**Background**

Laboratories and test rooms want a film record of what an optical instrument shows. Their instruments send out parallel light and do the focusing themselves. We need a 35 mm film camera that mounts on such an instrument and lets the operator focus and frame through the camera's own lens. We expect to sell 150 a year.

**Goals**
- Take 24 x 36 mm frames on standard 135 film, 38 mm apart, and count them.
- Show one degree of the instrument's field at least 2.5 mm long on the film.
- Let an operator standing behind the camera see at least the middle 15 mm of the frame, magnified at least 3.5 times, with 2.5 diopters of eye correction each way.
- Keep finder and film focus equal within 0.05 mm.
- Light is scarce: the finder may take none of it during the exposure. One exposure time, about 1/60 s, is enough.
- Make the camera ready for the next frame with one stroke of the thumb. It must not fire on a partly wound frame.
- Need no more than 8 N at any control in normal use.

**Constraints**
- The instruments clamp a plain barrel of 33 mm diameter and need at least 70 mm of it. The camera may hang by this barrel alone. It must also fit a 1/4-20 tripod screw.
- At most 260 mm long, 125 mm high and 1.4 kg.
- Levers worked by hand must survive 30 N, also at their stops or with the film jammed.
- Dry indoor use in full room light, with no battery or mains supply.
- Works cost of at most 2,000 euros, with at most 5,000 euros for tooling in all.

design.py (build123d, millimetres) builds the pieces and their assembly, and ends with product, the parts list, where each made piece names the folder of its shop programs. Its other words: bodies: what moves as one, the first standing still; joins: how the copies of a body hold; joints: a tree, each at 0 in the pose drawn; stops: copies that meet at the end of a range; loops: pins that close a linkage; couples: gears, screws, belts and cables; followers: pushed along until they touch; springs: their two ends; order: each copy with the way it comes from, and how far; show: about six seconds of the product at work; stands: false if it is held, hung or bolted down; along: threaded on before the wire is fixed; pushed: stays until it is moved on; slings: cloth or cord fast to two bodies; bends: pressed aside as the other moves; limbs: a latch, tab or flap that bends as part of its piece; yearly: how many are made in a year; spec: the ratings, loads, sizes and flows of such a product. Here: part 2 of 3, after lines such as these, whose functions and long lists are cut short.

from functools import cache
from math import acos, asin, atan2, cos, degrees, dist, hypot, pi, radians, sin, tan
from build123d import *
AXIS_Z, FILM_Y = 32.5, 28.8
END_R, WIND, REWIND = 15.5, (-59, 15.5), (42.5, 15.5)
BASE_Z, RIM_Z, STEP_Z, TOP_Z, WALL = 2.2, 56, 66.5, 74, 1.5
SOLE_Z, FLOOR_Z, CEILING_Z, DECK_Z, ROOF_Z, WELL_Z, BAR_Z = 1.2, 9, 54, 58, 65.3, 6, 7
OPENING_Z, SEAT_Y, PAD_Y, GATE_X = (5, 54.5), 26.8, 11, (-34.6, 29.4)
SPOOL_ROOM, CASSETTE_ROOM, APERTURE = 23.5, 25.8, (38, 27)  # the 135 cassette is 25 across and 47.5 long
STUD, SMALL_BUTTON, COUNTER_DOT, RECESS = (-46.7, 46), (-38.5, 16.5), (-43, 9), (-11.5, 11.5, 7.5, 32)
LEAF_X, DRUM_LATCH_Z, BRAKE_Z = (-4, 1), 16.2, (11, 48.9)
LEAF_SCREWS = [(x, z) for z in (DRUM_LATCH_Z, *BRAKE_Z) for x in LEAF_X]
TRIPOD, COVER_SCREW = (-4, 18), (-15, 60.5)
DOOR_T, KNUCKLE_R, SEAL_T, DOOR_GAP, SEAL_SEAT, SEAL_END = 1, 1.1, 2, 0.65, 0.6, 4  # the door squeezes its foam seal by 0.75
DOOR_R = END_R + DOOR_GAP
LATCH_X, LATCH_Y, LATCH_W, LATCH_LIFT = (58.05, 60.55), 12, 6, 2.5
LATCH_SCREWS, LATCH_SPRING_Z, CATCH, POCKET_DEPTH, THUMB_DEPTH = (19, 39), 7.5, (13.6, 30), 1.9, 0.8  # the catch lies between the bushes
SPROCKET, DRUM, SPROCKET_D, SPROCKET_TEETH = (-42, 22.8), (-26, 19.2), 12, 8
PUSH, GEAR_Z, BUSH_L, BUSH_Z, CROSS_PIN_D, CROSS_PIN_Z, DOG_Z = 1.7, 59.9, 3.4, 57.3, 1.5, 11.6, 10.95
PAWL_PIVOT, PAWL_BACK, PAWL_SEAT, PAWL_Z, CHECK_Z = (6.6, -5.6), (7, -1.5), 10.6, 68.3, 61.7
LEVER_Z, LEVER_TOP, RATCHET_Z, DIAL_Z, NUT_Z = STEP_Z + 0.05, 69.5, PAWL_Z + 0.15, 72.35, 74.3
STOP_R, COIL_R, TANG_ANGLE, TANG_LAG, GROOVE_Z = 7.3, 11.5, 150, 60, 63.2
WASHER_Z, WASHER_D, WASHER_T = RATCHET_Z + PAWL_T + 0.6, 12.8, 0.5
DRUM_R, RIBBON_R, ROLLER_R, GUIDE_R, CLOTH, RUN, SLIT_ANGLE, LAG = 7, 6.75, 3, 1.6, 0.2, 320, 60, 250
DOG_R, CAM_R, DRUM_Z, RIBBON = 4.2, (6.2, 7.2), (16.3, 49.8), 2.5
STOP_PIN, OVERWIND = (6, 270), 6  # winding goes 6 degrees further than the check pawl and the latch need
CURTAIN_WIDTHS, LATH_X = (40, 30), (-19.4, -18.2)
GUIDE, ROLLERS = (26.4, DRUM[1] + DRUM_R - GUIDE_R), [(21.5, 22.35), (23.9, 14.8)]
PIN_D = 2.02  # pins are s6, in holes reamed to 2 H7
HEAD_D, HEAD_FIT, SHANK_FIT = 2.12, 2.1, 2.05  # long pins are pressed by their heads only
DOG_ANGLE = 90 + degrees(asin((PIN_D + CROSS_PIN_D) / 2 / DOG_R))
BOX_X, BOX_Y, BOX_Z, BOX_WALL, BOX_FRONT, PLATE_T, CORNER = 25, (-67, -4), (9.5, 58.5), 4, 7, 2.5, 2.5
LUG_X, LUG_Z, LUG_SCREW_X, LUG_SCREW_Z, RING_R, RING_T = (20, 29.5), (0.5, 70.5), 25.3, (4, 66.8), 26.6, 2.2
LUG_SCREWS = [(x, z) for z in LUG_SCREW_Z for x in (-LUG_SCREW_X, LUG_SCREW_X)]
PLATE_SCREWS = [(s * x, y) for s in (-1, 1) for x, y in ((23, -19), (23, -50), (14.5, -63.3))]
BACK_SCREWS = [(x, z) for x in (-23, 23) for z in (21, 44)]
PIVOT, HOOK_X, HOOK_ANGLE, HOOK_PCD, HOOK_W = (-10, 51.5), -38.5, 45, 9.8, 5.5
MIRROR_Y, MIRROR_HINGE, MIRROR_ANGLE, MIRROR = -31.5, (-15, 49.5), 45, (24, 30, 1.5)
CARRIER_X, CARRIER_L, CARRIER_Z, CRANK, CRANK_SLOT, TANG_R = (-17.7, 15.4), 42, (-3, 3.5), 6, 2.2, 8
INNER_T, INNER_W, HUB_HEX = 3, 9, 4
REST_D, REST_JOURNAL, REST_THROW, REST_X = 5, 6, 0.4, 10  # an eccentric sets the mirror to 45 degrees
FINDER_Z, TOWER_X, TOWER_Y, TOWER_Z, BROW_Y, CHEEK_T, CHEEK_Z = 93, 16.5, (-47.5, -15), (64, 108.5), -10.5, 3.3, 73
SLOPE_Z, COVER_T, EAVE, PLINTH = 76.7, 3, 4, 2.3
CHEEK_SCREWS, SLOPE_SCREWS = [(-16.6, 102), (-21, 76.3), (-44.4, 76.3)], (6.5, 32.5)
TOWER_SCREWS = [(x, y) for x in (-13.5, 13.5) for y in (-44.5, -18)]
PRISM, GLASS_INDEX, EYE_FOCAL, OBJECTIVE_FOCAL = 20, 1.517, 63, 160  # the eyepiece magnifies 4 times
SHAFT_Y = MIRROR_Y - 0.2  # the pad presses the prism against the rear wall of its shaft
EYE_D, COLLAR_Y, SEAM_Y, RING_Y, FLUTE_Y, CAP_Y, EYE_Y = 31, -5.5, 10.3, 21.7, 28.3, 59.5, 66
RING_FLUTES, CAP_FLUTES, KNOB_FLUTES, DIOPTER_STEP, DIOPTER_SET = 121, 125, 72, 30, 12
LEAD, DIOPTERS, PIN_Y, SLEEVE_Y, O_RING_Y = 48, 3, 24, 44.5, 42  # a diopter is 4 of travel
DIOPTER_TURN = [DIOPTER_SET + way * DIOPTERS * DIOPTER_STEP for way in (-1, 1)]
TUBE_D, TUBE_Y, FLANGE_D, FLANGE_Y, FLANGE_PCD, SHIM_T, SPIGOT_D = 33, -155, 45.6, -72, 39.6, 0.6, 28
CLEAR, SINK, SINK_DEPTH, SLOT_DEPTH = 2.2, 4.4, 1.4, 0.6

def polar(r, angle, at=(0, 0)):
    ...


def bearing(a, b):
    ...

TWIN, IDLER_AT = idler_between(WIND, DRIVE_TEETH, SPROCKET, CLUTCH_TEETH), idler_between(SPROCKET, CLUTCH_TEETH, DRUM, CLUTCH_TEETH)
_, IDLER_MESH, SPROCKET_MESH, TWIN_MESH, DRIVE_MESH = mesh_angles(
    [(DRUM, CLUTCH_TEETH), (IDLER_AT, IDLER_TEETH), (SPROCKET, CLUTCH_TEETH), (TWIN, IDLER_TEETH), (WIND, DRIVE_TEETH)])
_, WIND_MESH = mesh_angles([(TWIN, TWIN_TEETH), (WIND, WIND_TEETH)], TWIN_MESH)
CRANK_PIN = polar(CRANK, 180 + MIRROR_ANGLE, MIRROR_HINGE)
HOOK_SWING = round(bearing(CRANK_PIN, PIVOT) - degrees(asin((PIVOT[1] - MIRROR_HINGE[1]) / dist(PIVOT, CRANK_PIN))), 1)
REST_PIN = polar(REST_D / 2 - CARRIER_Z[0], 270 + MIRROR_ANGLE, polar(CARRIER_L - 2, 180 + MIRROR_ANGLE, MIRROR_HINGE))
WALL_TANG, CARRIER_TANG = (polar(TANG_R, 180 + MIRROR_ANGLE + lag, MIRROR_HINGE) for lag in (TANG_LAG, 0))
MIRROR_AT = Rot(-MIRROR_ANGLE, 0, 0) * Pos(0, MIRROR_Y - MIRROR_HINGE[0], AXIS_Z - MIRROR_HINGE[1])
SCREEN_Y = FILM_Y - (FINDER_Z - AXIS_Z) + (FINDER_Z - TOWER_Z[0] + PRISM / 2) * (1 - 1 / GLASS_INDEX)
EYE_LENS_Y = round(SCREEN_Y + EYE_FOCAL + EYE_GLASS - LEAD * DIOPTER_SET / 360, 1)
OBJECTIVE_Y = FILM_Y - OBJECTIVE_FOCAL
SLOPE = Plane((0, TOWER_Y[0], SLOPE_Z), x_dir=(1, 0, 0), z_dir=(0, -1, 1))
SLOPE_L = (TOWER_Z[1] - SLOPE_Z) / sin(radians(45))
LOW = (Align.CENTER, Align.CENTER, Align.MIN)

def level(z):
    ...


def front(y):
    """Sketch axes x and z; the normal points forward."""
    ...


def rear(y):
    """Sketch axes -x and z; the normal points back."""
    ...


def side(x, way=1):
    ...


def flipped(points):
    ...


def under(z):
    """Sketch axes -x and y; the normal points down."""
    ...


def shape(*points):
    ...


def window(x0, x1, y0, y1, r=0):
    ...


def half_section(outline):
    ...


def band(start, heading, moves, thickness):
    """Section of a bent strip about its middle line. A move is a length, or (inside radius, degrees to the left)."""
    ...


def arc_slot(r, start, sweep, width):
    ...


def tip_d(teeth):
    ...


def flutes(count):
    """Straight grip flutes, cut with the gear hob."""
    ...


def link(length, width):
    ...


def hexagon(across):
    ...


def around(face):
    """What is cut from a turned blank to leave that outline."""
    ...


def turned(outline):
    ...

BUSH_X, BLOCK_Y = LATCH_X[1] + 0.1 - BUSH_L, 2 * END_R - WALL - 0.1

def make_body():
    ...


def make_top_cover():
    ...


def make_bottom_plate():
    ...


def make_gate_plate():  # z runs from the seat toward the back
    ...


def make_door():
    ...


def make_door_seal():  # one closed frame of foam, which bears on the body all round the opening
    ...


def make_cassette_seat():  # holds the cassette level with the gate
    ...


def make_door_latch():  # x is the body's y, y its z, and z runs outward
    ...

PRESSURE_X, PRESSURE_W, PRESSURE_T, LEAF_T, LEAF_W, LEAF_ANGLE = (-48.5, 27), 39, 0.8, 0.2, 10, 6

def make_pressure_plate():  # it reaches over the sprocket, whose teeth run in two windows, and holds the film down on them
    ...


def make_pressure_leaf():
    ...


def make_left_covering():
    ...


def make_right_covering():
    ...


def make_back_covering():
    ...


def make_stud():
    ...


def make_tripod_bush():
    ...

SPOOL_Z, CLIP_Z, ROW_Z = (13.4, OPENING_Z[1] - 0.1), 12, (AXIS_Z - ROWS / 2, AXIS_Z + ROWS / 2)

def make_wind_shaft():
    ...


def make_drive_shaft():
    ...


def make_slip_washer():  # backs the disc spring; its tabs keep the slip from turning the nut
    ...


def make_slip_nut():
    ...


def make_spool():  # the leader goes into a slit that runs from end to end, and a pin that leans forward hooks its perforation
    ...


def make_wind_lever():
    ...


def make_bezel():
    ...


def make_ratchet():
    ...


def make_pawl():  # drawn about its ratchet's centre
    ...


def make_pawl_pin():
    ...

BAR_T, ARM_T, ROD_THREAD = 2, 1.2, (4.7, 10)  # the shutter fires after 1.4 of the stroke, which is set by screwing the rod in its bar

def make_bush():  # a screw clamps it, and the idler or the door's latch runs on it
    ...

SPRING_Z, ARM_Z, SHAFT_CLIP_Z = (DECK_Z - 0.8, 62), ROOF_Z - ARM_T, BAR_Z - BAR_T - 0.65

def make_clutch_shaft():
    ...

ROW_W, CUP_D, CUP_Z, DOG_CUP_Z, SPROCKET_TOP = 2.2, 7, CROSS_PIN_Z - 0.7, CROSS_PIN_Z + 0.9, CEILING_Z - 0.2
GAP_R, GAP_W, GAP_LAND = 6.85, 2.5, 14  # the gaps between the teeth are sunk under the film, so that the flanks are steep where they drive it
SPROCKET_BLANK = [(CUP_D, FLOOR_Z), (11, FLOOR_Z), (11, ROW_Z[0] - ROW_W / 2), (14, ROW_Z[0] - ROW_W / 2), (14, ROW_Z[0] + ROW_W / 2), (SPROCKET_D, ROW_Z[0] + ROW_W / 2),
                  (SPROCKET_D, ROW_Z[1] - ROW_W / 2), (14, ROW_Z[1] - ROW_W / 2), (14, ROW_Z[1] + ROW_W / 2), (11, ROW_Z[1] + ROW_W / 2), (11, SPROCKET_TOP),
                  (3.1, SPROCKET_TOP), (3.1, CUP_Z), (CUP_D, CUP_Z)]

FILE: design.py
def make_sprocket():
    with BuildPart() as sprocket:
        revolve(half_section(SPROCKET_BLANK), Axis.Z)
        for z in ROW_Z:
            with BuildSketch(level(z - ROW_W / 2)):
                with PolarLocations(0, SPROCKET_TEETH):
                    add(arc_slot(GAP_R, GAP_LAND, 360 / SPROCKET_TEETH - 2 * GAP_LAND, GAP_W))
            extrude(amount=ROW_W, mode=Mode.SUBTRACT)
        extrude(level(FLOOR_Z) * window(-0.8, 0.8, -8, 8), DOG_CUP_Z - FLOOR_Z, mode=Mode.SUBTRACT)
    return sprocket.part

REWIND_BUTTON = [(0, ARM_Z), (PIN_D, ARM_Z, 0.15), (PIN_D, ROOF_Z), (4, ROOF_Z), (4, TOP_Z - 2 + PUSH), (7.3, TOP_Z - 2 + PUSH), (7.3, TOP_Z + 0.7), (5.2, TOP_Z + 1.8), (0, TOP_Z + 1.8)]


def make_rewind_button():
    return turned(REWIND_BUTTON)


def make_rewind_arm():
    with BuildPart() as arm:
        extrude(link(dist(SMALL_BUTTON, SPROCKET), 5.6), ARM_T)
        for x, d in ((0, 2), (dist(SMALL_BUTTON, SPROCKET), 3.2)):
            with Locations((x, 0)):
                Hole(d / 2)
    return arm.part


KNOB_Z, KNOB_LIFT, KNOB_HEX, KNOB_PLAY, FORK_SLOT = (76.5, 80.7), 11, 4, 0.15, 7
FORK_SEAT, FORK_STOP = 56.5, TOP_Z - WALL - KNOB_LIFT
FORK = [(0, 44), (7.96, 44, 0.5), (7.96, FORK_SEAT), (6.3, FORK_SEAT), (6.3, FORK_STOP), (5, FORK_STOP), (5, KNOB_Z[1] - 1.7), (2.5, KNOB_Z[1] - 1.7), (2.5, 73), (0, 73)]
KNOB_GROOVES = [KNOB_Z[0] + 0.8 + k * 1.1 for k in range(2)]
KNOB = [(KNOB_HEX, TOP_Z), (9, TOP_Z), (9, KNOB_Z[0]), (tip_d(KNOB_FLUTES), KNOB_Z[0]),
        *[(tip_d(KNOB_FLUTES) - cut, z + up) for z in KNOB_GROOVES for cut, up in ((0, 0), (0.8, 0), (0.8, 0.4), (0, 0.4))],
        (tip_d(KNOB_FLUTES), KNOB_Z[1] - 1), (20.4, KNOB_Z[1] - 1), (20.4, KNOB_Z[1] - 0.3, 0.3), (8, KNOB_Z[1] - 0.3), (7, KNOB_Z[1] + 0.2), (5.2, KNOB_Z[1] + 0.2),
        (5.2, KNOB_Z[1] - 1.6), (KNOB_HEX, KNOB_Z[1] - 1.6)]


def make_fork():  # fits the bar in a 135 spool
    with BuildPart() as fork:
        revolve(half_section(FORK), Axis.Z)
        with Locations(level(FORK[0][1])):
            Box(10, 2.5, 2 * FORK_SLOT, mode=Mode.SUBTRACT)
        with BuildSketch(level(TOP_Z)):
            Circle(4)
            RegularPolygon((KNOB_HEX - KNOB_PLAY) / 2, 6, major_radius=False, mode=Mode.SUBTRACT)
        extrude(amount=8, mode=Mode.SUBTRACT)
    return fork.part


def make_rewind_knob():
    with BuildPart() as knob:
        revolve(half_section(KNOB), Axis.Z)
        extrude(level(TOP_Z) * around(flutes(KNOB_FLUTES)), 8, mode=Mode.SUBTRACT)
        with BuildSketch(level(TOP_Z)):
            RegularPolygon(KNOB_HEX / 2, 6, major_radius=False)
        extrude(amount=8, mode=Mode.SUBTRACT)
    return knob.part


# ---------------------------------------------------------------- Shutter

CAM_Z, TOP_ROLLER_Z, SLEEVE_HEX = (15.1, DRUM_Z[0] - 0.05), (DRUM_Z[1] + 0.05, CEILING_Z - 0.1), 4.2  # hexagons time both rollers on the sleeve
SLEEVE = [(3.1, DOG_CUP_Z), (5, DOG_CUP_Z, 0.3), (5, TOP_ROLLER_Z[1], 0.3), (3.1, TOP_ROLLER_Z[1])]
FLANGE_Z = AXIS_Z - CURTAIN_WIDTHS[0] / 2 - 0.1, AXIS_Z + CURTAIN_WIDTHS[1] / 2 + 0.1  # flanges that guide the curtains
BRAKE_CAM_Z, DOG_CUP_D = (FLANGE_Z[0] - 0.4, FLANGE_Z[1] + 0.4), 10.5
CAM_ROLLER = [(DOG_CUP_D, FLOOR_Z), (2 * CAM_R[1], FLOOR_Z, 1.6), (2 * CAM_R[1], FLANGE_Z[0]), (2 * RIBBON_R, FLANGE_Z[0]), (2 * RIBBON_R, CAM_Z[0]), (2 * CAM_R[1], CAM_Z[0]),
              (2 * CAM_R[1], CAM_Z[1]), (SLEEVE_HEX, CAM_Z[1]), (SLEEVE_HEX, DOG_CUP_Z), (DOG_CUP_D, DOG_CUP_Z)]
STOP_ROLLER = [(SLEEVE_HEX, TOP_ROLLER_Z[0]), (2 * RIBBON_R, TOP_ROLLER_Z[0]), (2 * RIBBON_R, TOP_ROLLER_Z[1], 0.7), (SLEEVE_HEX, TOP_ROLLER_Z[1])]
DRUM_BLANK = [(5.05, DRUM_Z[0]), (2 * DRUM_R, DRUM_Z[0]), (2 * DRUM_R, FLANGE_Z[1]), (2 * CAM_R[1], FLANGE_Z[1]), (2 * CAM_R[1], DRUM_Z[1]), (5.05, DRUM_Z[1])]
ROLLER_SPRING_Z, ROLLER_TOP = (14, 50), 53
SPRING_ROLLER = [(4.4, FLOOR_Z), (2 * ROLLER_R, FLOOR_Z, 0.5), (2 * ROLLER_R, ROLLER_TOP), (2.1, ROLLER_TOP), (2.1, ROLLER_SPRING_Z[1]), (4.4, ROLLER_SPRING_Z[1])]
GUIDE_ROLLER = [(2.1, FLOOR_Z), (2 * GUIDE_R, FLOOR_Z, 0.35), (2 * GUIDE_R, ROLLER_TOP, 0.35), (2.1, ROLLER_TOP)]
TENSION_PLUG = [(0, WELL_Z - 1.4), (5.6, WELL_Z - 1.4), (5.6, WELL_Z), (4.3, WELL_Z), (4.3, ROLLER_SPRING_Z[0], 0.2), (HEAD_FIT, ROLLER_SPRING_Z[0]), (HEAD_FIT, 6.5), (0, 6.5)]
ROLLER_COIL_R, STOP_TRACK, DOG_TRACK, NOTCH, VALLEY = 1.7, 1.4, 2, 1.2, (270, SLIT_ANGLE - 18)
STOP_SLOT = STOP_PIN[0], STOP_PIN[1] - OVERWIND + 2.1, RUN + OVERWIND - 4.2, 2.5
# Over the last 21 degrees of each curtain's run a cam wedges under a leather shoe with up to 8 N.
# This takes about 7 of the curtain's 9 to 12 mJ, and holds it against rebound.
BRAKE_BASE, BRAKE_NOSE, BRAKE_T, BRAKE_TIP, SHOE = 6, 278 + RUN, 0.8, DRUM[0], (5, 1.6, 1)


def brake_cam():
    with BuildSketch() as cam:
        reach = CAM_R[1] - 0.95  # the blank's round cuts the nose's tip
        flank = degrees(acos((BRAKE_BASE - 1) / reach))
        Circle(BRAKE_BASE)
        with Locations((reach, 0)):
            Circle(1)
        add(shape(polar(BRAKE_BASE, -flank), polar(1, -flank, (reach, 0)), polar(1, flank, (reach, 0)), polar(BRAKE_BASE, flank)))
    return Rot(0, 0, BRAKE_NOSE) * cam.sketch


def make_drum_sleeve():
    with BuildPart() as sleeve:
        revolve(half_section(SLEEVE), Axis.Z)
        for z0, z1 in ((DOG_CUP_Z, CAM_Z[1]), TOP_ROLLER_Z):
            extrude(level(z0) * around(hexagon(SLEEVE_HEX + 0.02)), z1 - z0, mode=Mode.SUBTRACT)
    return sleeve.part


def make_cam_roller():
    with BuildPart() as roller:
        revolve(half_section(CAM_ROLLER), Axis.Z)
        extrude(hexagon(SLEEVE_HEX), CAM_Z[1], mode=Mode.SUBTRACT)
        extrude(level(CAM_Z[0]) * arc_slot(CAM_R[0] + 5, *VALLEY, 10), 2, mode=Mode.SUBTRACT)  # the latch lies in this valley until the slit is open
        extrude(around(brake_cam()), BRAKE_CAM_Z[0], mode=Mode.SUBTRACT)
        with Locations((*polar(DOG_R, DOG_ANGLE), CAM_Z[1])):
            Hole(1, 5)
        with Locations(rear(0) * Pos(0, CROSS_PIN_Z)):  # the cross pin is driven in and out through these holes
            Hole(CROSS_PIN_D / 2 + 0.1, CAM_R[1] + 1)
    return roller.part


def make_stop_roller():
    with BuildPart() as roller:
        revolve(half_section(STOP_ROLLER), Axis.Z)
        extrude(hexagon(SLEEVE_HEX), TOP_ROLLER_Z[1], mode=Mode.SUBTRACT)
        extrude(level(TOP_ROLLER_Z[1]) * arc_slot(*STOP_SLOT), -STOP_TRACK, mode=Mode.SUBTRACT)
    return roller.part


def make_drum():
    with BuildPart() as drum:
        revolve(half_section(DRUM_BLANK), Axis.Z)
        extrude(level(DRUM_Z[0]) * arc_slot(DOG_R, DOG_ANGLE - LAG + 1.1, LAG - 2.2, 2.2), DOG_TRACK, mode=Mode.SUBTRACT)
        extrude(level(DRUM_Z[0]) * window(-2.2, LATCH_T / 2 + 0.02, -9, 0.5 - CAM_R[0], 0.5), NOTCH, mode=Mode.SUBTRACT)  # notch for the latch
        extrude(level(BRAKE_CAM_Z[1]) * around(brake_cam()), 3, mode=Mode.SUBTRACT)
    return drum.part


# The latch is set 4 degrees further at its kink than it sits, and so presses its nose into the notch with 0.3 N.
LATCH_T, LATCH_Z, LATCH_ARM, LATCH_SET = 0.3, (CAM_Z[0] + 0.1, DRUM_Z[0] + 1), 16.4, 4
LEAF_ROOT = LEAF_X[1] + 2.5
LATCH_PATH = [LEAF_ROOT - DRUM[0] - LATCH_ARM - 1.09, (20, -1), LATCH_ARM, (0.6, -89), DRUM[1] - CAM_R[0] - PAD_Y - 1.2]


def leaf_blank(tip, low, high, wider):
    """A leaf spring with a wider root, seen from the front."""
    return [(LEAF_ROOT, low - wider), (-7, low - wider), (-8, low), (tip, low), (tip, high), (-8, high), (-7, high + wider), (LEAF_ROOT, high + wider)]


LATCH_BLANK, BRAKE_BLANK = leaf_blank(-40, *LATCH_Z, 1), leaf_blank(BRAKE_TIP, -1, 1, 0.9)


def make_drum_latch():
    with BuildPart() as latch:
        extrude(band((LEAF_ROOT, PAD_Y + LATCH_T / 2), 180, LATCH_PATH, LATCH_T), 20)
        extrude(front(20) * shape(*LATCH_BLANK), 20, mode=Mode.INTERSECT)
        with Locations(front(PAD_Y)), Locations(*LEAF_SCREWS[:2]):
            Hole(0.9, 1)
    return latch.part

def make_brake_leaf():
    with BuildPart() as leaf:
        extrude(front(PAD_Y + BRAKE_T) * shape(*BRAKE_BLANK), BRAKE_T)
        with Locations(front(PAD_Y)), Locations(*[(x, 0) for x in LEAF_X]):
            Hole(0.9, 1)
    return leaf.part


def make_brake_shoe():
    with BuildPart() as shoe:
        Box(*SHOE, align=LOW)
    return shoe.part


# Each curtain is cut in one with its two ribbons from rubberised silk, which passes no light. It is drawn wound, with one layer on its spring roller
CURTAIN_WRAP = RUN + 25
LEAN = degrees(asin((RIBBON_R - ROLLER_R) / dist(DRUM, ROLLERS[0])))
GUIDE_LEAN = degrees(asin((ROLLER_R - GUIDE_R) / dist(GUIDE, ROLLERS[1])))
CURTAIN_PATHS = [[(RIBBON_R, -CURTAIN_WRAP), dist(DRUM, ROLLERS[0]) * cos(radians(LEAN)), (ROLLER_R, -200)],
                 [(DRUM_R, -CURTAIN_WRAP), GUIDE[0] - DRUM[0], (GUIDE_R, bearing(GUIDE, ROLLERS[1]) + GUIDE_LEAN),
                  dist(GUIDE, ROLLERS[1]) * cos(radians(GUIDE_LEAN)), (ROLLER_R, -200)]]


def make_curtain(k):
    width, r = CURTAIN_WIDTHS[k], CURTAIN_PATHS[k][0][0]
    with BuildPart() as curtain:
        extrude(level(AXIS_Z) * band(polar(r + CLOTH / 2, 90 + CURTAIN_WRAP, DRUM), CURTAIN_WRAP, CURTAIN_PATHS[k], CLOTH), width / 2, both=True)
        between = window(-40, LATH_X[0], 0, 30) + window(-40, 0, 0, 24) if k == 0 else window(LATH_X[1], 40, 0, 30)
        extrude(level(AXIS_Z) * between, width / 2 - RIBBON, both=True, mode=Mode.SUBTRACT)
    return curtain.part


def make_first_curtain():
    return make_curtain(0)


def make_second_curtain():
    return make_curtain(1)


def make_lath():
    with BuildPart() as lath:
        Box(2, CURTAIN_WIDTHS[0], 0.2, align=LOW)
    return lath.part


def make_spring_roller():
    with BuildPart() as roller:
        revolve(half_section(SPRING_ROLLER), Axis.Z)
        with Locations((ROLLER_COIL_R, 0, ROLLER_SPRING_Z[1])):
            Cylinder(0.25, 4, align=LOW, mode=Mode.SUBTRACT)
    return roller.part


def make_guide_roller():  # takes the second curtain's ribbons round to their spring roller
    return turned(GUIDE_ROLLER)


def make_tension_plug():
    with BuildPart() as plug:
        revolve(half_section(TENSION_PLUG), Axis.Z)
        with Locations((ROLLER_COIL_R + 0.2, 0, ROLLER_SPRING_Z[0])):
            Hole(0.5, 2.5)
        with Locations(level(TENSION_PLUG[0][1])):
            Box(7, 1, 2 * SLOT_DEPTH, mode=Mode.SUBTRACT)
    return plug.part


# ---------------------------------------------------------------- Springs

# Torsion springs with a tang at each end: wire, coil radius, turns, height, tang length, degrees of preload
LEVER_SPRING = (0.5, COIL_R, 4, LEVER_Z - GROOVE_Z - 0.2, 1, 150)
ROLLER_SPRING = (0.25, ROLLER_COIL_R, 75, ROLLER_SPRING_Z[1] - ROLLER_SPRING_Z[0] - 0.4, 2, 1800)
MIRROR_SPRING = (0.7, 3, 6, BOX_X - BOX_WALL - CARRIER_X[1] - 0.4, 2, 60)
# Compression springs: wire, outside, active coils, free length, fitted length
PAWL_SPRING = (0.15, 2, 5, 5, PAWL_SEAT - PAWL_BACK[0])
CLUTCH_SPRING = (0.4, 4.6, 3, 6.8, SPRING_Z[1] - SPRING_Z[0])
LATCH_SPRING = (0.25, 2, 14, 13, 10)
REWIND_SPRING = (0.45, 7.4, 5, 20, TOP_Z - WALL - FORK_SEAT)
# Bowed washer: bore, outside, thickness, free height. Pressed to 0.7 it gives 8 N, and slips at 10 N mm.
WAVE_WASHER = (6.4, 12, 0.2, 1.1)
WAVE_R = (WAVE_WASHER[1]**2 / 4 + (WAVE_WASHER[3] - WAVE_WASHER[2])**2) / (2 * (WAVE_WASHER[3] - WAVE_WASHER[2])) - WAVE_WASHER[2]


def torsion_spring(wire, r, turns, height, tang, preload, lag=0):
    with BuildPart() as spring:
        revolve(Plane.XZ * window(r - wire / 2, r + wire / 2, 0, height), Axis.Z)
        with Locations((*polar(r, -lag), -tang), (r, 0, height - 1)):
            Cylinder(wire / 2 - 0.01, tang + 1, align=LOW)
    return spring.part


def compression_spring(wire, outer, coils, free, fitted):
    return turned([(outer - 2 * wire, 0), (outer, 0), (outer, fitted), (outer - 2 * wire, fitted)])


def make_lever_spring():
    return torsion_spring(*LEVER_SPRING, TANG_LAG)


def make_roller_spring():
    return torsion_spring(*ROLLER_SPRING)


def make_mirror_spring():
    wire, r, _, height, tang, _ = MIRROR_SPRING
    lean = degrees(acos(r / TANG_R))
    with BuildPart() as spring:
        revolve(Plane.XZ * window(r - wire / 2, r + wire / 2, 0, height), Axis.Z)
        for angle, way, z in ((-TANG_LAG, -1, wire / 2), (0, 1, height - wire / 2)):
            with BuildLine(mode=Mode.PRIVATE) as leg:
                FilletPolyline((*polar(r, angle - way * lean), z), (*polar(TANG_R, angle), z), (*polar(TANG_R, angle), z + way * (tang + wire / 2)), radius=1.5 * wire)
            sweep(Plane(leg.wire() @ 0, z_dir=leg.wire() % 0) * Face(Wire.make_circle(wire / 2 - 0.02)), leg.wire())
    return spring.part


def make_pawl_spring():
    return compression_spring(*PAWL_SPRING)


def make_clutch_spring():
    return compression_spring(*CLUTCH_SPRING)


def make_latch_spring():
    return compression_spring(*LATCH_SPRING)


def make_rewind_spring():
    return compression_spring(*REWIND_SPRING)


def make_wave_washer():
    bore, outside, thick, _ = WAVE_WASHER
    with BuildPart() as washer:
        with BuildSketch(Plane.XZ):
            with Locations((0, WAVE_R + thick)):
                Circle(WAVE_R + thick)
                Circle(WAVE_R, mode=Mode.SUBTRACT)
        extrude(amount=outside, both=True)
        add(turned([(bore, -1), (outside, -1), (outside, 2), (bore, 2)]), mode=Mode.INTERSECT)
    return washer.part


# ---------------------------------------------------------------- Hardened pins

def pin_outline(d, length):
    return [(0, 0), (d, 0, 0.15), (d, length, 0.15), (0, length)]


AXLE, LONG_PIN = (7, 2 * BOX_X), (2.7, 53.5)  # length of the head, and in all


def headed_pin(head, length):
    return turned([(0, 0), (HEAD_D, 0, 0.15), (HEAD_D, head), (PIN_D, head), (PIN_D, length, 0.3), (0, length)])


def make_axle():
    return headed_pin(*AXLE)


def make_long_pin():
    return headed_pin(*LONG_PIN)


def make_dog_pin():
    return turned(pin_outline(PIN_D, 7))


def make_pin():
    return turned(pin_outline(PIN_D, 5))


def make_ring_pin():
    return turned(pin_outline(PIN_D, 3))


# ---------------------------------------------------------------- Mirror box

def box_plan():
    with BuildSketch() as plan:
        add(window(-BOX_X, BOX_X, *BOX_Y))
        chamfer(plan.vertices().group_by(Axis.Y)[0], CORNER)
    return plan.sketch


def make_back_plate():  # x and y are the body's x and z; z runs forward from its face
    lid_z = BOX_Z[1] + PLATE_T
    half = [(LUG_X[0], BOX_Z[0] - PLATE_T), (LUG_X[0], LUG_Z[0]), (LUG_X[1], LUG_Z[0]), (LUG_X[1], AXIS_Z - 17.5), (BOX_X, AXIS_Z - 13), (BOX_X, AXIS_Z + 13),
            (LUG_X[1], AXIS_Z + 17.5), (LUG_X[1], LUG_Z[1]), (LUG_X[0], LUG_Z[1]), (LUG_X[0], lid_z)]
    with BuildPart() as plate:
        with BuildSketch() as plan:
            add(shape(*half, *flipped(half[::-1])))
            fillet(plan.vertices().filter_by(lambda v: abs(v.X) < LUG_X[0] + 0.1 and LUG_Z[0] < v.Y < LUG_Z[1]), 1.5)
        extrude(amount=-BOX_Y[1])
        with Locations((0, AXIS_Z)):
            Cylinder(RING_R, RING_T, align=LOW)
        with BuildSketch():
            with Locations((0, AXIS_Z)):
                RectangleRounded(*APERTURE, 3)
        extrude(amount=-BOX_Y[1], mode=Mode.SUBTRACT)
        with Locations(*LUG_SCREWS):
            Hole(CLEAR / 2)
        with Locations(under(0)), Locations(*BACK_SCREWS):
            CounterBoreHole(CLEAR / 2, 2, 1.5)
    return plate.part


FLANGE_SCREWS = [polar(FLANGE_PCD / 2, 90 + 120 * k, (0, AXIS_Z)) for k in range(3)]
REST_SCREW = BOX_X - BOX_WALL / 2, REST_PIN[0]


def make_mirror_box():
    with BuildPart() as box:
        extrude(level(BOX_Z[0]) * (box_plan() - window(BOX_WALL - BOX_X, BOX_X - BOX_WALL, BOX_Y[0] + BOX_FRONT, 10, 5)), BOX_Z[1] - BOX_Z[0])
        with Locations(level(BOX_Z[0]), level(BOX_Z[1])), Locations(*PLATE_SCREWS):
            Hole(1, 5.5)
        with Locations(front(BOX_Y[1])), Locations(*BACK_SCREWS):
            Hole(1, 5)
        with Locations(front(BOX_Y[0])):
            with Locations((0, AXIS_Z)):
                Hole(SPIGOT_D / 2, BOX_FRONT)
            with Locations(*FLANGE_SCREWS):
                Hole(1, 6)
        # The hole for the spring's tang is stopped with black lacquer after fitting
        for x, place, d in ((-BOX_X, PIVOT, 5), (-BOX_X, MIRROR_HINGE, SHANK_FIT), (BOX_X, MIRROR_HINGE, HEAD_FIT), (BOX_X, REST_PIN, REST_JOURNAL), (BOX_X, WALL_TANG, 1)):
            with Locations(side(x) * Pos(*place)):
                Hole(d / 2, BOX_WALL)
        with Locations((*REST_SCREW, BOX_Z[0])):
            Hole(1, REST_PIN[1] - BOX_Z[0])
    return box.part


REST = [(0, -1), (8, -1, 0.2), (8, 0), (REST_JOURNAL - 0.02, 0), (REST_JOURNAL - 0.02, BOX_X - REST_X), (0, BOX_X - REST_X)]


def make_rest_pin():  # z runs inward from the box's side
    with BuildPart() as pin:
        revolve(half_section(REST), Axis.Z)
        with BuildSketch(level(BOX_WALL)):
            Circle(REST_JOURNAL)
            with Locations((REST_THROW, 0)):
                Circle(REST_D / 2, mode=Mode.SUBTRACT)
        extrude(amount=BOX_X, mode=Mode.SUBTRACT)
        with Locations(level(REST[0][1])):
            Box(9, 1, 2 * SLOT_DEPTH, mode=Mode.SUBTRACT)
    return pin.part


def make_box_floor():
    with BuildPart() as floor:
        extrude(box_plan(), PLATE_T)
        extrude(window(-12, 12, BOX_Y[0] - 5, BOX_Y[0] + 0.6, 1.5), PLATE_T, mode=Mode.SUBTRACT)
        with Locations(under(0)), Locations(*PLATE_SCREWS):
            CounterBoreHole(CLEAR / 2, SINK / 2, SINK_DEPTH)
    return floor.part


def plinth_plan():
    return window(-TOWER_X - PLINTH, TOWER_X + PLINTH, TOWER_Y[0] - PLINTH, TOWER_Y[1] + PLINTH)


def make_box_lid():
    with BuildPart() as lid:
        extrude(box_plan(), PLATE_T)
        extrude(plinth_plan(), TOWER_Z[0] - BOX_Z[1])
        chamfer(lid.edges().group_by(Axis.Z)[-1], PLINTH - 0.2)
        with BuildSketch():  # window to the prism
            with Locations((0, MIRROR_Y)):
                RectangleRounded(PRISM - 2, PRISM - 2, 2)
        extrude(amount=10, mode=Mode.SUBTRACT)
        with Locations(level(PLATE_T)), Locations(*PLATE_SCREWS):
            CounterBoreHole(CLEAR / 2, SINK / 2, SINK_DEPTH)
        with Locations(under(0)), Locations(*TOWER_SCREWS):
            CounterBoreHole(CLEAR / 2, SINK / 2, SINK_DEPTH + 0.1)
    return lid.part


# The hook's x runs along its lower edge and its z away from the box.
HOOK_EDGE, HOOK_FOLD, HOOK_R = -7, (12, 22), 1.5
FOLD_Y, ROOT_R = HOOK_EDGE + HOOK_R + 1, 1  # the curl leaves the fold at its full width, round a fillet
HOOK_PATH = [(HOOK_R, 60), 3.5, (10, -135), 1]
HOOK_SCREWS = [polar(HOOK_PCD / 2, 45 + 120 * k) for k in range(3)]


def hook_plate():
    with BuildSketch() as plan:
        Circle(-HOOK_EDGE)
        add(shape((0, HOOK_EDGE), (HOOK_FOLD[0] - 2, HOOK_EDGE), (HOOK_FOLD[0] - 2, FOLD_Y), (HOOK_FOLD[1], FOLD_Y), (HOOK_FOLD[1], -2), polar(-HOOK_EDGE, 66)))
        with Locations((HOOK_FOLD[0] - 1, FOLD_Y)):
            Circle(1, mode=Mode.SUBTRACT)
    return plan.sketch


def make_hook():
    with BuildPart() as hook:
        extrude(hook_plate(), 1)
        extrude(side(HOOK_FOLD[0]) * band((FOLD_Y, 0.5), 180, [(HOOK_R, 90), HOOK_W], 1), HOOK_FOLD[1] + ROOT_R - HOOK_FOLD[0])
        extrude(front(0) * window(HOOK_FOLD[1], 30, -HOOK_R, 5, ROOT_R), 10, mode=Mode.SUBTRACT)
        extrude(level(-HOOK_R) * band((HOOK_FOLD[1] + ROOT_R, HOOK_EDGE + 0.5), 0, HOOK_PATH, 1), -HOOK_W)
        with Locations(level(1)), Locations(*HOOK_SCREWS):
            CounterSinkHole(0.9, 1.55, 1.5, 90)
    return hook.part


# z runs from the hook's inner face away from the box
HUB_WALL = HOOK_X + BOX_X
HUB_END = HUB_WALL - BOX_WALL - 0.1 - INNER_T
HUB = [(0, 0), (0, HUB_END), (4.96, HUB_END), (4.96, HUB_WALL + 0.05), (11.6, HUB_WALL + 0.05), (11.6, -4), (13.4, -4), (13.4, 0)]


def make_hook_hub():
    with BuildPart() as hub:
        revolve(half_section(HUB), Axis.Z)
        with Locations(*HOOK_SCREWS):
            Hole(0.8, 4.2)
        with BuildSketch(level(HUB_END)):  # hexagon for the inner lever
            Circle(4)
            RegularPolygon(HUB_HEX / 2 - 0.015, 6, major_radius=False, rotation=180 - HOOK_ANGLE - bearing(PIVOT, CRANK_PIN), mode=Mode.SUBTRACT)
        extrude(amount=INNER_T, mode=Mode.SUBTRACT)
    return hub.part


def make_inner_lever():  # the mirror's axle ends its swing in a slot, whose other end is 4 degrees clear of the mirror's rest
    reach, start = dist(PIVOT, CRANK_PIN), bearing(PIVOT, MIRROR_HINGE) - bearing(PIVOT, CRANK_PIN)
    with BuildPart() as lever:
        with BuildSketch():
            add(link(reach - 1.5, INNER_W))
            add(arc_slot(dist(PIVOT, MIRROR_HINGE), start - 2.6, HOOK_SWING + 1.2, 2.3), mode=Mode.SUBTRACT)
            RegularPolygon(HUB_HEX / 2, 6, major_radius=False, mode=Mode.SUBTRACT)
            with Locations((reach, 0)):
                Circle(1, mode=Mode.SUBTRACT)
        extrude(amount=INNER_T)
        with Locations(front(-INNER_W / 2) * Pos(0, INNER_T / 2)):
            Hole(0.8, 3.5)
    return lever.part


def make_mirror_carrier():  # drawn raised, about its axle
    with BuildPart() as carrier:
        extrude(level(CARRIER_Z[0]) * window(*CARRIER_X, -CARRIER_L, 3), CARRIER_Z[1] - CARRIER_Z[0])
        with BuildSketch(level(MIRROR_AT.position.Z - MIRROR[2])):
            with Locations((0, MIRROR_AT.position.Y)):
                RectangleRounded(MIRROR[0] + 1.4, MIRROR[1] + 1.4, 2)
        extrude(amount=10, mode=Mode.SUBTRACT)
        with BuildSketch(side(CARRIER_X[0])):
            with Locations((-1, 0)):  # open toward the hinge, for the crank pin to enter
                SlotCenterToCenter(2 * CRANK, 2.1)
        extrude(amount=CRANK_SLOT, mode=Mode.SUBTRACT)
        with Locations(side(CARRIER_X[1])):
            Hole(1.05)
            with Locations((-TANG_R, 0)):
                Hole(0.5, 4)
    return carrier.part


BUMPER_T, BUMPER_WEB = 6, 3


def make_bumper():  # the raised mirror presses 0.5 into it, which shades the film from the finder
    with BuildPart() as bumper:
        with BuildSketch():
            add(window(-CARRIER_X[1], CARRIER_X[1], MIRROR_HINGE[0] - CARRIER_L, MIRROR_HINGE[0] - 3.5, BUMPER_WEB + 0.5))
            offset(amount=-BUMPER_WEB, mode=Mode.SUBTRACT)
        extrude(amount=BUMPER_T)
    return bumper.part


# ---------------------------------------------------------------- Finder

RIDGE_Y, CORE_X = TOWER_Y[0] + TOWER_Z[1] - SLOPE_Z, TOWER_X - CHEEK_T
SCREEN_SHIM = (18.4, 22, 0.3)  # bore, outside, and height of the shims on each side of the screen
SHIM_STEPS = 0.15, 0.05  # three of each; they are moved from side to side, in steps of 0.05, until screen and film are sharp together
SCREEN_SEAT = [(0, BROW_Y), (24, BROW_Y), (24, -16.3), (23.25, -16.3), (23.25, -17.5), (22.4, -17.5), (22.4, SCREEN_Y - SCREEN_SHIM[2]), (18, SCREEN_Y - SCREEN_SHIM[2]),
               (18, -25), (0, -25)]


def eaves():
    """The two bevels along the tower's top, seen from the front."""
    bevel = [(TOWER_X - EAVE - 1, TOWER_Z[1] + 1), (TOWER_X + 1, TOWER_Z[1] - EAVE - 1), (TOWER_X + 1, TOWER_Z[1] + 1)]
    return [Solid.extrude(front(0) * shape(*points), (0, -50, 0)) for points in (bevel, flipped(bevel))]


def cheek_seat(play):
    y, z = BROW_Y - 3 - play, CHEEK_Z + play
    face = shape((y, 120), (y, z + 4), (y - 5.5, z), (-60, z), (-60, 120))
    return face.fillet_2d(2.5, [v for v in face.vertices() if v.Y < 100 and v.X > -30])


def tower_side():
    return shape((TOWER_Y[0], TOWER_Z[0]), (TOWER_Y[1], TOWER_Z[0]), (TOWER_Y[1], CHEEK_Z - 0.5), (BROW_Y, CHEEK_Z + 3.5), (BROW_Y, TOWER_Z[1]), (RIDGE_Y, TOWER_Z[1]), (TOWER_Y[0], SLOPE_Z))


def make_prism_housing():
    with BuildPart() as housing:
        with BuildSketch(Plane.YZ) as profile:
            add(tower_side())
            fillet(profile.vertices().sort_by_distance((TOWER_Y[1], CHEEK_Z - 0.5))[0], 2.5)
        extrude(amount=TOWER_X, both=True)
        for way in (-1, 1):
            extrude(side(way * CORE_X) * cheek_seat(0), way * CHEEK_T, mode=Mode.SUBTRACT)
        add(eaves(), mode=Mode.SUBTRACT)
        with BuildSketch(level(TOWER_Z[0])):
            with Locations((0, SHAFT_Y)):
                RectangleRounded(PRISM + 0.4, PRISM + 0.4, 2.5)
        extrude(amount=50, mode=Mode.SUBTRACT)
        add(Plane.ZX.shift_origin((0, 0, FINDER_Z)) * turned(SCREEN_SEAT), mode=Mode.SUBTRACT)
        with Locations(side(-CORE_X), side(CORE_X)), Locations(*CHEEK_SCREWS):
            Hole(1, 3.6)
        with Locations(level(TOWER_Z[0])), Locations(*TOWER_SCREWS):
            Hole(1, 5.5)
    return housing.part


def make_cheek(way):
    with BuildPart() as cheek:
        extrude(side(way * CORE_X) * (tower_side() & cheek_seat(0.1) & window(-60, 0, 0, TOWER_Z[1] - 1)), CHEEK_T, (way, 0, 0))
        add(eaves(), mode=Mode.SUBTRACT)
        with Locations(*[side(way * TOWER_X, way) * Pos(way * y, z) for y, z in CHEEK_SCREWS]):
            CounterBoreHole(CLEAR / 2, 2.05, SINK_DEPTH - 0.1, CHEEK_T)
        with Locations(SLOPE), Locations(*[(way * (CORE_X + CHEEK_T / 2), s) for s in SLOPE_SCREWS]):
            Hole(1, 4)
    return cheek.part


def make_left_cheek():
    return make_cheek(-1)


def make_right_cheek():
    return make_cheek(1)


PAD, PAD_SQUEEZE, PAD_AT = (PRISM - 2, 22, 2), 0.6, SLOPE.to_local_coords(Vector(0, MIRROR_Y, FINDER_Z))

def make_prism_cover():  # y runs up the slope
    with BuildPart() as cover:
        end = [(0.3, 0), (0.3, 0.3), (COVER_T, COVER_T)]
        extrude(Plane.YZ * shape(*end, *[(SLOPE_L - y, z) for y, z in end[::-1]]), TOWER_X, both=True)
        add([SLOPE.to_local_coords(bevel) for bevel in eaves()], mode=Mode.SUBTRACT)
        with BuildSketch():
            with Locations((0, PAD_AT.Y)):
                RectangleRounded(PRISM + 2, PRISM * 1.55, 2)
        extrude(amount=PAD_AT.Z + PAD[2] - PAD_SQUEEZE, mode=Mode.SUBTRACT)
        with Locations(*[(way * (CORE_X + CHEEK_T / 2), s, COVER_T) for way in (-1, 1) for s in SLOPE_SCREWS]):
            CounterBoreHole(CLEAR / 2, SINK / 2, SINK_DEPTH - 0.1)
    return cover.part


def make_prism_pad():
    with BuildPart() as pad:
        with BuildSketch():
            RectangleRounded(*PAD[:2], 2)
        extrude(amount=PAD[2])
    return pad.part


# In the eyepiece and the lens tube z is the product's y, and x points up.
COLLAR = [(24.1, BROW_Y), (EYE_D, BROW_Y), (EYE_D, COLLAR_Y, 0.25), (24.1, COLLAR_Y)]
SCREEN_T, SCREEN_GAP = 1.5, 0.8  # the eye tube squeezes an O-ring of 1 against the screen
NOSE_Y = SCREEN_Y + SCREEN_T + SCREEN_SHIM[2] + SCREEN_GAP
EYE_TUBE = [(18.5, NOSE_Y - 0.5), (20, NOSE_Y - 0.5), (20, NOSE_Y), (22.6, NOSE_Y), (22.6, -15.5), (24, -15.5, 0.4), (24, BROW_Y), (23, BROW_Y), (23, BROW_Y + 1.5),
            (24, BROW_Y + 1.5), (24, COLLAR_Y), (EYE_D, COLLAR_Y, 0.25), (EYE_D, SEAM_Y, 0.3), (28, SEAM_Y), (28, 3), (20, 3), (20, -14), (18.5, -14)]
SEAM_ANGLE = -38
SEAM_SCREW = Rot(0, 0, SEAM_ANGLE) * side(EYE_D / 2).location * Pos(0, SEAM_Y - 1.3)  # locks the sleeve in the tube
GROOVE_R, GROOVE_W, GROOVE_SWEEP, STOP_TURN = 14.2, 2.4, 4 - DIOPTER_TURN[0], DIOPTER_TURN[1] + 7
SLEEVE_PIN = Rot(0, 0, STOP_TURN) * side(-EYE_D / 2, -1).location * Pos(0, PIN_Y + LEAD * STOP_TURN / 360)
# The greased friction ring is squeezed by 0.1, for about 100 N mm
EYE_SLEEVE = [(25, 5), (28, 5, 0.4), (28, SEAM_Y - 2.4), (27, SEAM_Y - 2.4), (27, SEAM_Y), (EYE_D, SEAM_Y, 0.3), (EYE_D, O_RING_Y - 1), (28.1, O_RING_Y - 1), (28.1, O_RING_Y + 1),
              (EYE_D, O_RING_Y + 1), (EYE_D, SLEEVE_Y, 0.3), (25, SLEEVE_Y)]
INDEX_LINE, GRUB_Y, GRUB_ANGLE = (13, RING_Y + 2), CAP_Y - 2.5, -62
DIOPTER_RING = [(EYE_D + 0.08, RING_Y, 0.4), (34.4, RING_Y), (35.4, FLUTE_Y), (tip_d(RING_FLUTES), FLUTE_Y), (tip_d(RING_FLUTES), CAP_Y), (32, CAP_Y), (32, CAP_Y - 5.5),
                (EYE_D + 0.08, CAP_Y - 5.5)]
DIOPTER_TICKS, TICK_LENGTH = [polar(17.3, -DIOPTER_SET - DIOPTER_STEP * k) for k in range(-2, 4)], 1.8
CELL_Y = EYE_LENS_Y - 6
EYE_CAP = [(21, CELL_Y), (24, CELL_Y), (24, CAP_Y - 4.3), (32, CAP_Y - 4.3, 0.3), (32, CAP_Y - 0.9), (31.2, CAP_Y - 0.9), (31.2, CAP_Y), (tip_d(CAP_FLUTES), CAP_Y, 0.7),
           (tip_d(CAP_FLUTES), EYE_Y, 0.5), (30, EYE_Y), (18, EYE_Y - 4), (18, EYE_LENS_Y + 1.5), (20.2, EYE_LENS_Y + 1.5), (20.2, EYE_LENS_Y - 0.5), (21, EYE_LENS_Y - 0.5)]
EYE_LOCK = [(18, CELL_Y + 1), (21, CELL_Y + 1, 0.3), (21, EYE_LENS_Y - 1.5, 0.3), (18, EYE_LENS_Y - 1.5)]


def make_collar():
    with BuildPart() as collar:
        revolve(half_section(COLLAR), Axis.Z)
        with Locations(side(EYE_D / 2) * Pos(0, (BROW_Y + COLLAR_Y) / 2)):
            Hole(1, 5)
    return collar.part


def make_eye_tube():
    with BuildPart() as tube:
        revolve(half_section(EYE_TUBE), Axis.Z)
        with Locations(SEAM_SCREW):
            Hole(0.8, 3)
    return tube.part


def make_screen_shim():
    return ring(*SCREEN_SHIM[:2], SHIM_STEPS[0])


def make_fine_shim():
    return ring(*SCREEN_SHIM[:2], SHIM_STEPS[1])


def make_eye_sleeve():
    with BuildPart() as sleeve:
        revolve(half_section(EYE_SLEEVE), Axis.Z)
        start, rise = Rot(0, 0, 180 - GROOVE_SWEEP), LEAD * GROOVE_SWEEP / 360  # helical groove for the ring's pin
        path = start * Edge.make_helix(LEAD, SLEEVE_Y + GROOVE_W - PIN_Y + rise, GROOVE_R, (0, 0, PIN_Y - rise))
        section = start * (Plane.XZ * window(GROOVE_R, EYE_D / 2 + 0.5, PIN_Y - rise - GROOVE_W / 2, PIN_Y - rise + GROOVE_W / 2))
        sweep(section, path, is_frenet=True, mode=Mode.SUBTRACT)
        with Locations(SLEEVE_PIN):  # a second pin closes the groove's open end
            Hole(1, 4)
        extrude(level(INDEX_LINE[0]) * shape((EYE_D / 2 - 0.2, 0), (EYE_D / 2 + 0.1, -0.3), (EYE_D / 2 + 0.1, 0.3)), INDEX_LINE[1] - INDEX_LINE[0], mode=Mode.SUBTRACT)
    return sleeve.part


def make_diopter_ring():
    with BuildPart() as ring:
        revolve(half_section(DIOPTER_RING), Axis.Z)
        extrude(level(FLUTE_Y) * (window(-25, 25, -25, 25) - flutes(RING_FLUTES)), CAP_Y - FLUTE_Y, mode=Mode.SUBTRACT)
        with Locations(level(RING_Y)), Locations(*DIOPTER_TICKS):
            Hole(0.3, TICK_LENGTH)
        with Locations(Rot(0, 0, GRUB_ANGLE) * Pos(17, 0, GRUB_Y) * Rot(0, 90, 0), Pos(-17, 0, PIN_Y) * Rot(0, 90, 0)):
            Hole(1, 3)
    return ring.part


def make_eye_cap():
    with BuildPart() as cap:
        revolve(half_section(EYE_CAP), Axis.Z)
        extrude(level(CAP_Y) * (window(-25, 25, -25, 25) - flutes(CAP_FLUTES)), EYE_Y - CAP_Y, mode=Mode.SUBTRACT)
    return cap.part


def lock_ring(outline):
    with BuildPart() as ring:
        revolve(half_section(outline), Axis.Z)
        with Locations(level(outline[0][1])):  # spanner slots
            Box(1, 40, 2 * SLOT_DEPTH, mode=Mode.SUBTRACT)
    return ring.part


def make_eye_lock_ring():
    return lock_ring(EYE_LOCK)


RILLS = [TUBE_Y + 8.5 + 0.8 * k for k in range(10)]
FLANGE = [(30, FLANGE_Y), (FLANGE_D, FLANGE_Y, 0.5), (FLANGE_D, BOX_Y[0] - SHIM_T), (30, BOX_Y[0] - SHIM_T)]
LENS_THREAD = 27  # the objective lies between two lock rings, which set its focus by 3 either way
LENS_TUBE = [(31.4, TUBE_Y), (TUBE_D, TUBE_Y), (TUBE_D, FLANGE_Y), (29, FLANGE_Y), (29, FLANGE_Y + 1.2), (30, FLANGE_Y + 1.2), (30, FLANGE_Y + 4.3, 0.3), (SPIGOT_D - 0.04, FLANGE_Y + 4.3),
             (SPIGOT_D - 0.04, BOX_Y[0] + 3, 0.3), (24, BOX_Y[0] + 3), (24, OBJECTIVE_Y + 9), (LENS_THREAD, OBJECTIVE_Y + 9),
             (LENS_THREAD, TUBE_Y + 17), (29, TUBE_Y + 17), *[(d, z + up) for z in RILLS[::-1] for d, up in ((29, 0.4), (29.6, 0.4), (29.6, 0), (29, 0))], (29, TUBE_Y + 8), (31.4, TUBE_Y + 8)]
LENS_LOCK = [(24, OBJECTIVE_Y - 5), (LENS_THREAD, OBJECTIVE_Y - 5, 0.3), (LENS_THREAD, OBJECTIVE_Y - 2, 0.3), (24, OBJECTIVE_Y - 2)]


def make_lens_tube():
    return turned(LENS_TUBE)


def make_flange():
    with BuildPart() as flange:
        revolve(half_section(FLANGE), Axis.Z)
        with Locations(Plane((0, 0, FLANGE_Y), x_dir=(1, 0, 0), z_dir=(0, 0, -1))), PolarLocations(FLANGE_PCD / 2, 3):
            CounterBoreHole(CLEAR / 2, 2.1, SINK_DEPTH + 0.4, 5)
    return flange.part


def make_lens_lock_ring():
    return lock_ring(LENS_LOCK)


def make_shim():
    with BuildPart() as shim:
        with BuildSketch():
            Circle(FLANGE_D / 2 + 0.3)
            Circle(SPIGOT_D / 2 + 0.15, mode=Mode.SUBTRACT)
            with PolarLocations(FLANGE_PCD / 2, 3):
                Circle(1.2, mode=Mode.SUBTRACT)
        extrude(amount=SHIM_T)
    return shim.part


# ---------------------------------------------------------------- Bought parts

HEADS = {1.6: (3, 1.1, 0.35), 2: (3.8, 1.3, 0.4), 2.5: (5, 1.5, 0.45)}  # diameter, height, thread pitch


@cache
def screw(d, length, sunk=False):
    across, high, _ = HEADS[d]
    head = [(d, (d - across) / 2), (across, 0), (0, 0)] if sunk else [(d, 0), (across, 0), (across, high, 0.2), (0, high)]
    with BuildPart() as piece:
        revolve(half_section([(0, -length), (d, -length, 0.2), *head]), Axis.Z)
        with Locations(level(head[-1][1])):
            Box(6, d / 4, d / 2, rotation=(0, 0, 35), mode=Mode.SUBTRACT)
    return piece.part


def dowel(d, length):
    return turned([(0, 0), (d, 0, d / 10), (d, length, d / 10), (0, length)])


def ring(bore, outside, thick, dish=0):
    return turned([(bore, 0), (outside, dish), (outside, dish + thick), (bore, thick)])


def grub_screw(d, length, socket=0):
    with BuildPart() as piece:
        revolve(half_section([(0, -length), (d, -length, d / 8), (d, 0), (0, 0)]), Axis.Z)
        with BuildSketch():
            RegularPolygon(socket / 2, 6, major_radius=False) if socket else Rectangle(d, 0.3)
        extrude(amount=-0.7, mode=Mode.SUBTRACT)
    return piece.part


def e_clip(groove, outside, thick):
    with BuildPart() as clip:
        with BuildSketch():
            Circle(outside / 2)
            Circle(groove / 2, mode=Mode.SUBTRACT)
            add(window(-0.42 * groove, 0.42 * groove, -outside, 0), mode=Mode.SUBTRACT)
        extrude(amount=thick)
    return clip.part


def hex_nut(d, flats, thick):
    with BuildPart() as nut:
        with BuildSketch():
            RegularPolygon(flats / 2, 6, major_radius=False)
            Circle(d / 2, mode=Mode.SUBTRACT)
        extrude(amount=thick)
    return nut.part


def lens(d, edge, crown):
    with BuildPart() as glass:
        with BuildSketch(Plane.XZ):
            with BuildLine():
                Polyline((d / 2 - 1.2, -edge / 2), (d / 2, -edge / 2), (d / 2, edge / 2), (d / 2 - 1.2, edge / 2))
                for way in (-1, 1):
                    TangentArc((0, way * (edge / 2 + crown)), (d / 2 - 1.2, way * edge / 2), tangent=(1, 0))
                Line((0, -edge / 2 - crown), (0, edge / 2 + crown))
            make_face()
        revolve(axis=Axis.Z)
    return glass.part


def make_prism():
    with BuildPart() as prism:
        Box(PRISM, PRISM, 50, align=LOW)
        chamfer(prism.edges().filter_by(Axis.Z), 2)
        split(bisect_by=Plane((0, 0, FINDER_Z - TOWER_Z[0]), z_dir=(0, -1, 1)), keep=Keep.BOTTOM)
    return prism.part


if __name__ == "__main__":
    wind, drum, sprocket = Pos(*WIND), Pos(*DRUM), Pos(*SPROCKET) * Rot(0, 0, SPROCKET_MESH)
    drive, twin = wind * Rot(0, 0, DRIVE_MESH), Pos(*TWIN) * Rot(0, 0, TWIN_MESH)
    finder, optic = Pos(0, 0, FINDER_Z) * Plane.ZX.location, Pos(0, 0, AXIS_Z) * Plane.ZX.location
    hook = side(HOOK_X, -1).location * Pos(-PIVOT[0], PIVOT[1]) * Rot(0, 0, HOOK_ANGLE)
    carrier = Pos(0, *MIRROR_HINGE) * Rot(MIRROR_ANGLE, 0, 0)
    inner = side(BOX_WALL - BOX_X + 0.1).location * Pos(*PIVOT) * Rot(0, 0, bearing(PIVOT, CRANK_PIN))
    slant = drum * Rot(0, 0, bearing(DRUM, ROLLERS[0]) - LEAN) * drum.inverse()
    pawls = Pos(*WIND, PAWL_Z), Pos(*DRUM, CHECK_Z)
    bushes = [Pos(*IDLER_AT, BUSH_Z)] + [side(BUSH_X).location * Pos(LATCH_Y, z) for z in LATCH_SCREWS]
    pawl, pawl_pin, pawl_spring, bush = make_pawl(), make_pawl_pin(), make_pawl_spring(), make_bush()
    axle, long_pin, pin, ring_pin = make_axle(), make_long_pin(), make_pin(), make_ring_pin()
    cross_pin, film_pin, washer = dowel(CROSS_PIN_D, 6), dowel(CROSS_PIN_D, 4), ring(2.2, 5, 0.3)
    brake_leaf, brake_shoe, lens_lock_ring = make_brake_leaf(), make_brake_shoe(), make_lens_lock_ring()
    screen_shim, fine_shim = make_screen_shim(), make_fine_shim()
    clutch_shaft, clutch_spring, lath = make_clutch_shaft(), make_clutch_spring(), make_lath()
    spring_roller, roller_spring, plug = make_spring_roller(), make_roller_spring(), make_tension_plug()
    leaf, wave_washer = make_pressure_leaf(), make_wave_washer()
    assembly = Compound(children=[
        Location() * make_body(),  # Body
        Location() * make_top_cover(),  # Top cover
        Location() * make_bottom_plate(),  # Bottom plate
        rear(SEAT_Y).location * make_gate_plate(),  # Gate plate
        Location() * make_door(),  # Door
        Location() * make_door_seal(),  # Door seal
        Pos(*REWIND) * make_cassette_seat(),  # Cassette seat
        side(LATCH_X[0]).location * make_door_latch(),  # Door latch
        Pos(LATCH_X[0] + 0.8, LATCH_Y, LATCH_SPRING_Z) * make_latch_spring(),  # Latch spring
        rear(FILM_Y + 0.2).location * Pos(0, AXIS_Z) * make_pressure_plate(),  # Pressure plate
        Pos(-leaf.bounding_box().center().X, FILM_Y + 0.2 + PRESSURE_T + LEAF_T / 2, AXIS_Z - LEAF_W / 2) * leaf,  # Pressure leaf
        Location() * make_left_covering(),  # Left covering
        Location() * make_right_covering(),  # Right covering
        Pos(WIND[0], END_R + DOOR_R + DOOR_T) * make_back_covering(),  # Back covering
        front(0).location * Pos(*STUD) * make_stud(),  # Stud
        Pos(*TRIPOD) * make_tripod_bush(),  # Tripod bush
        wind * Rot(0, 0, WIND_MESH) * make_wind_shaft(),  # Wind shaft
        drive * make_drive_shaft(),  # Drive shaft
        wind * make_spool(),  # Spool
        wind * make_wind_lever(),  # Wind lever
        wind * make_bezel(),  # Bezel
        wind * Pos(0, 0, GROOVE_Z + 0.1) * Rot(0, 0, TANG_ANGLE) * make_lever_spring(),  # Lever spring
        wind * Pos(0, 0, RATCHET_Z) * make_ratchet(),  # Ratchet
        drive * Pos(0, 0, WASHER_Z) * make_slip_washer(),  # Slip washer
        drive * Pos(0, 0, WASHER_Z + WASHER_T) * make_slip_nut(),  # Slip nut
        *[at * pawl for at in pawls],  # Pawl
        *[at * Pos(*PAWL_PIVOT) * pawl_pin for at in pawls],  # Pawl pin
        *[at * Pos(*PAWL_BACK, 1.05) * Rot(0, 90, 0) * pawl_spring for at in pawls],  # Pawl spring
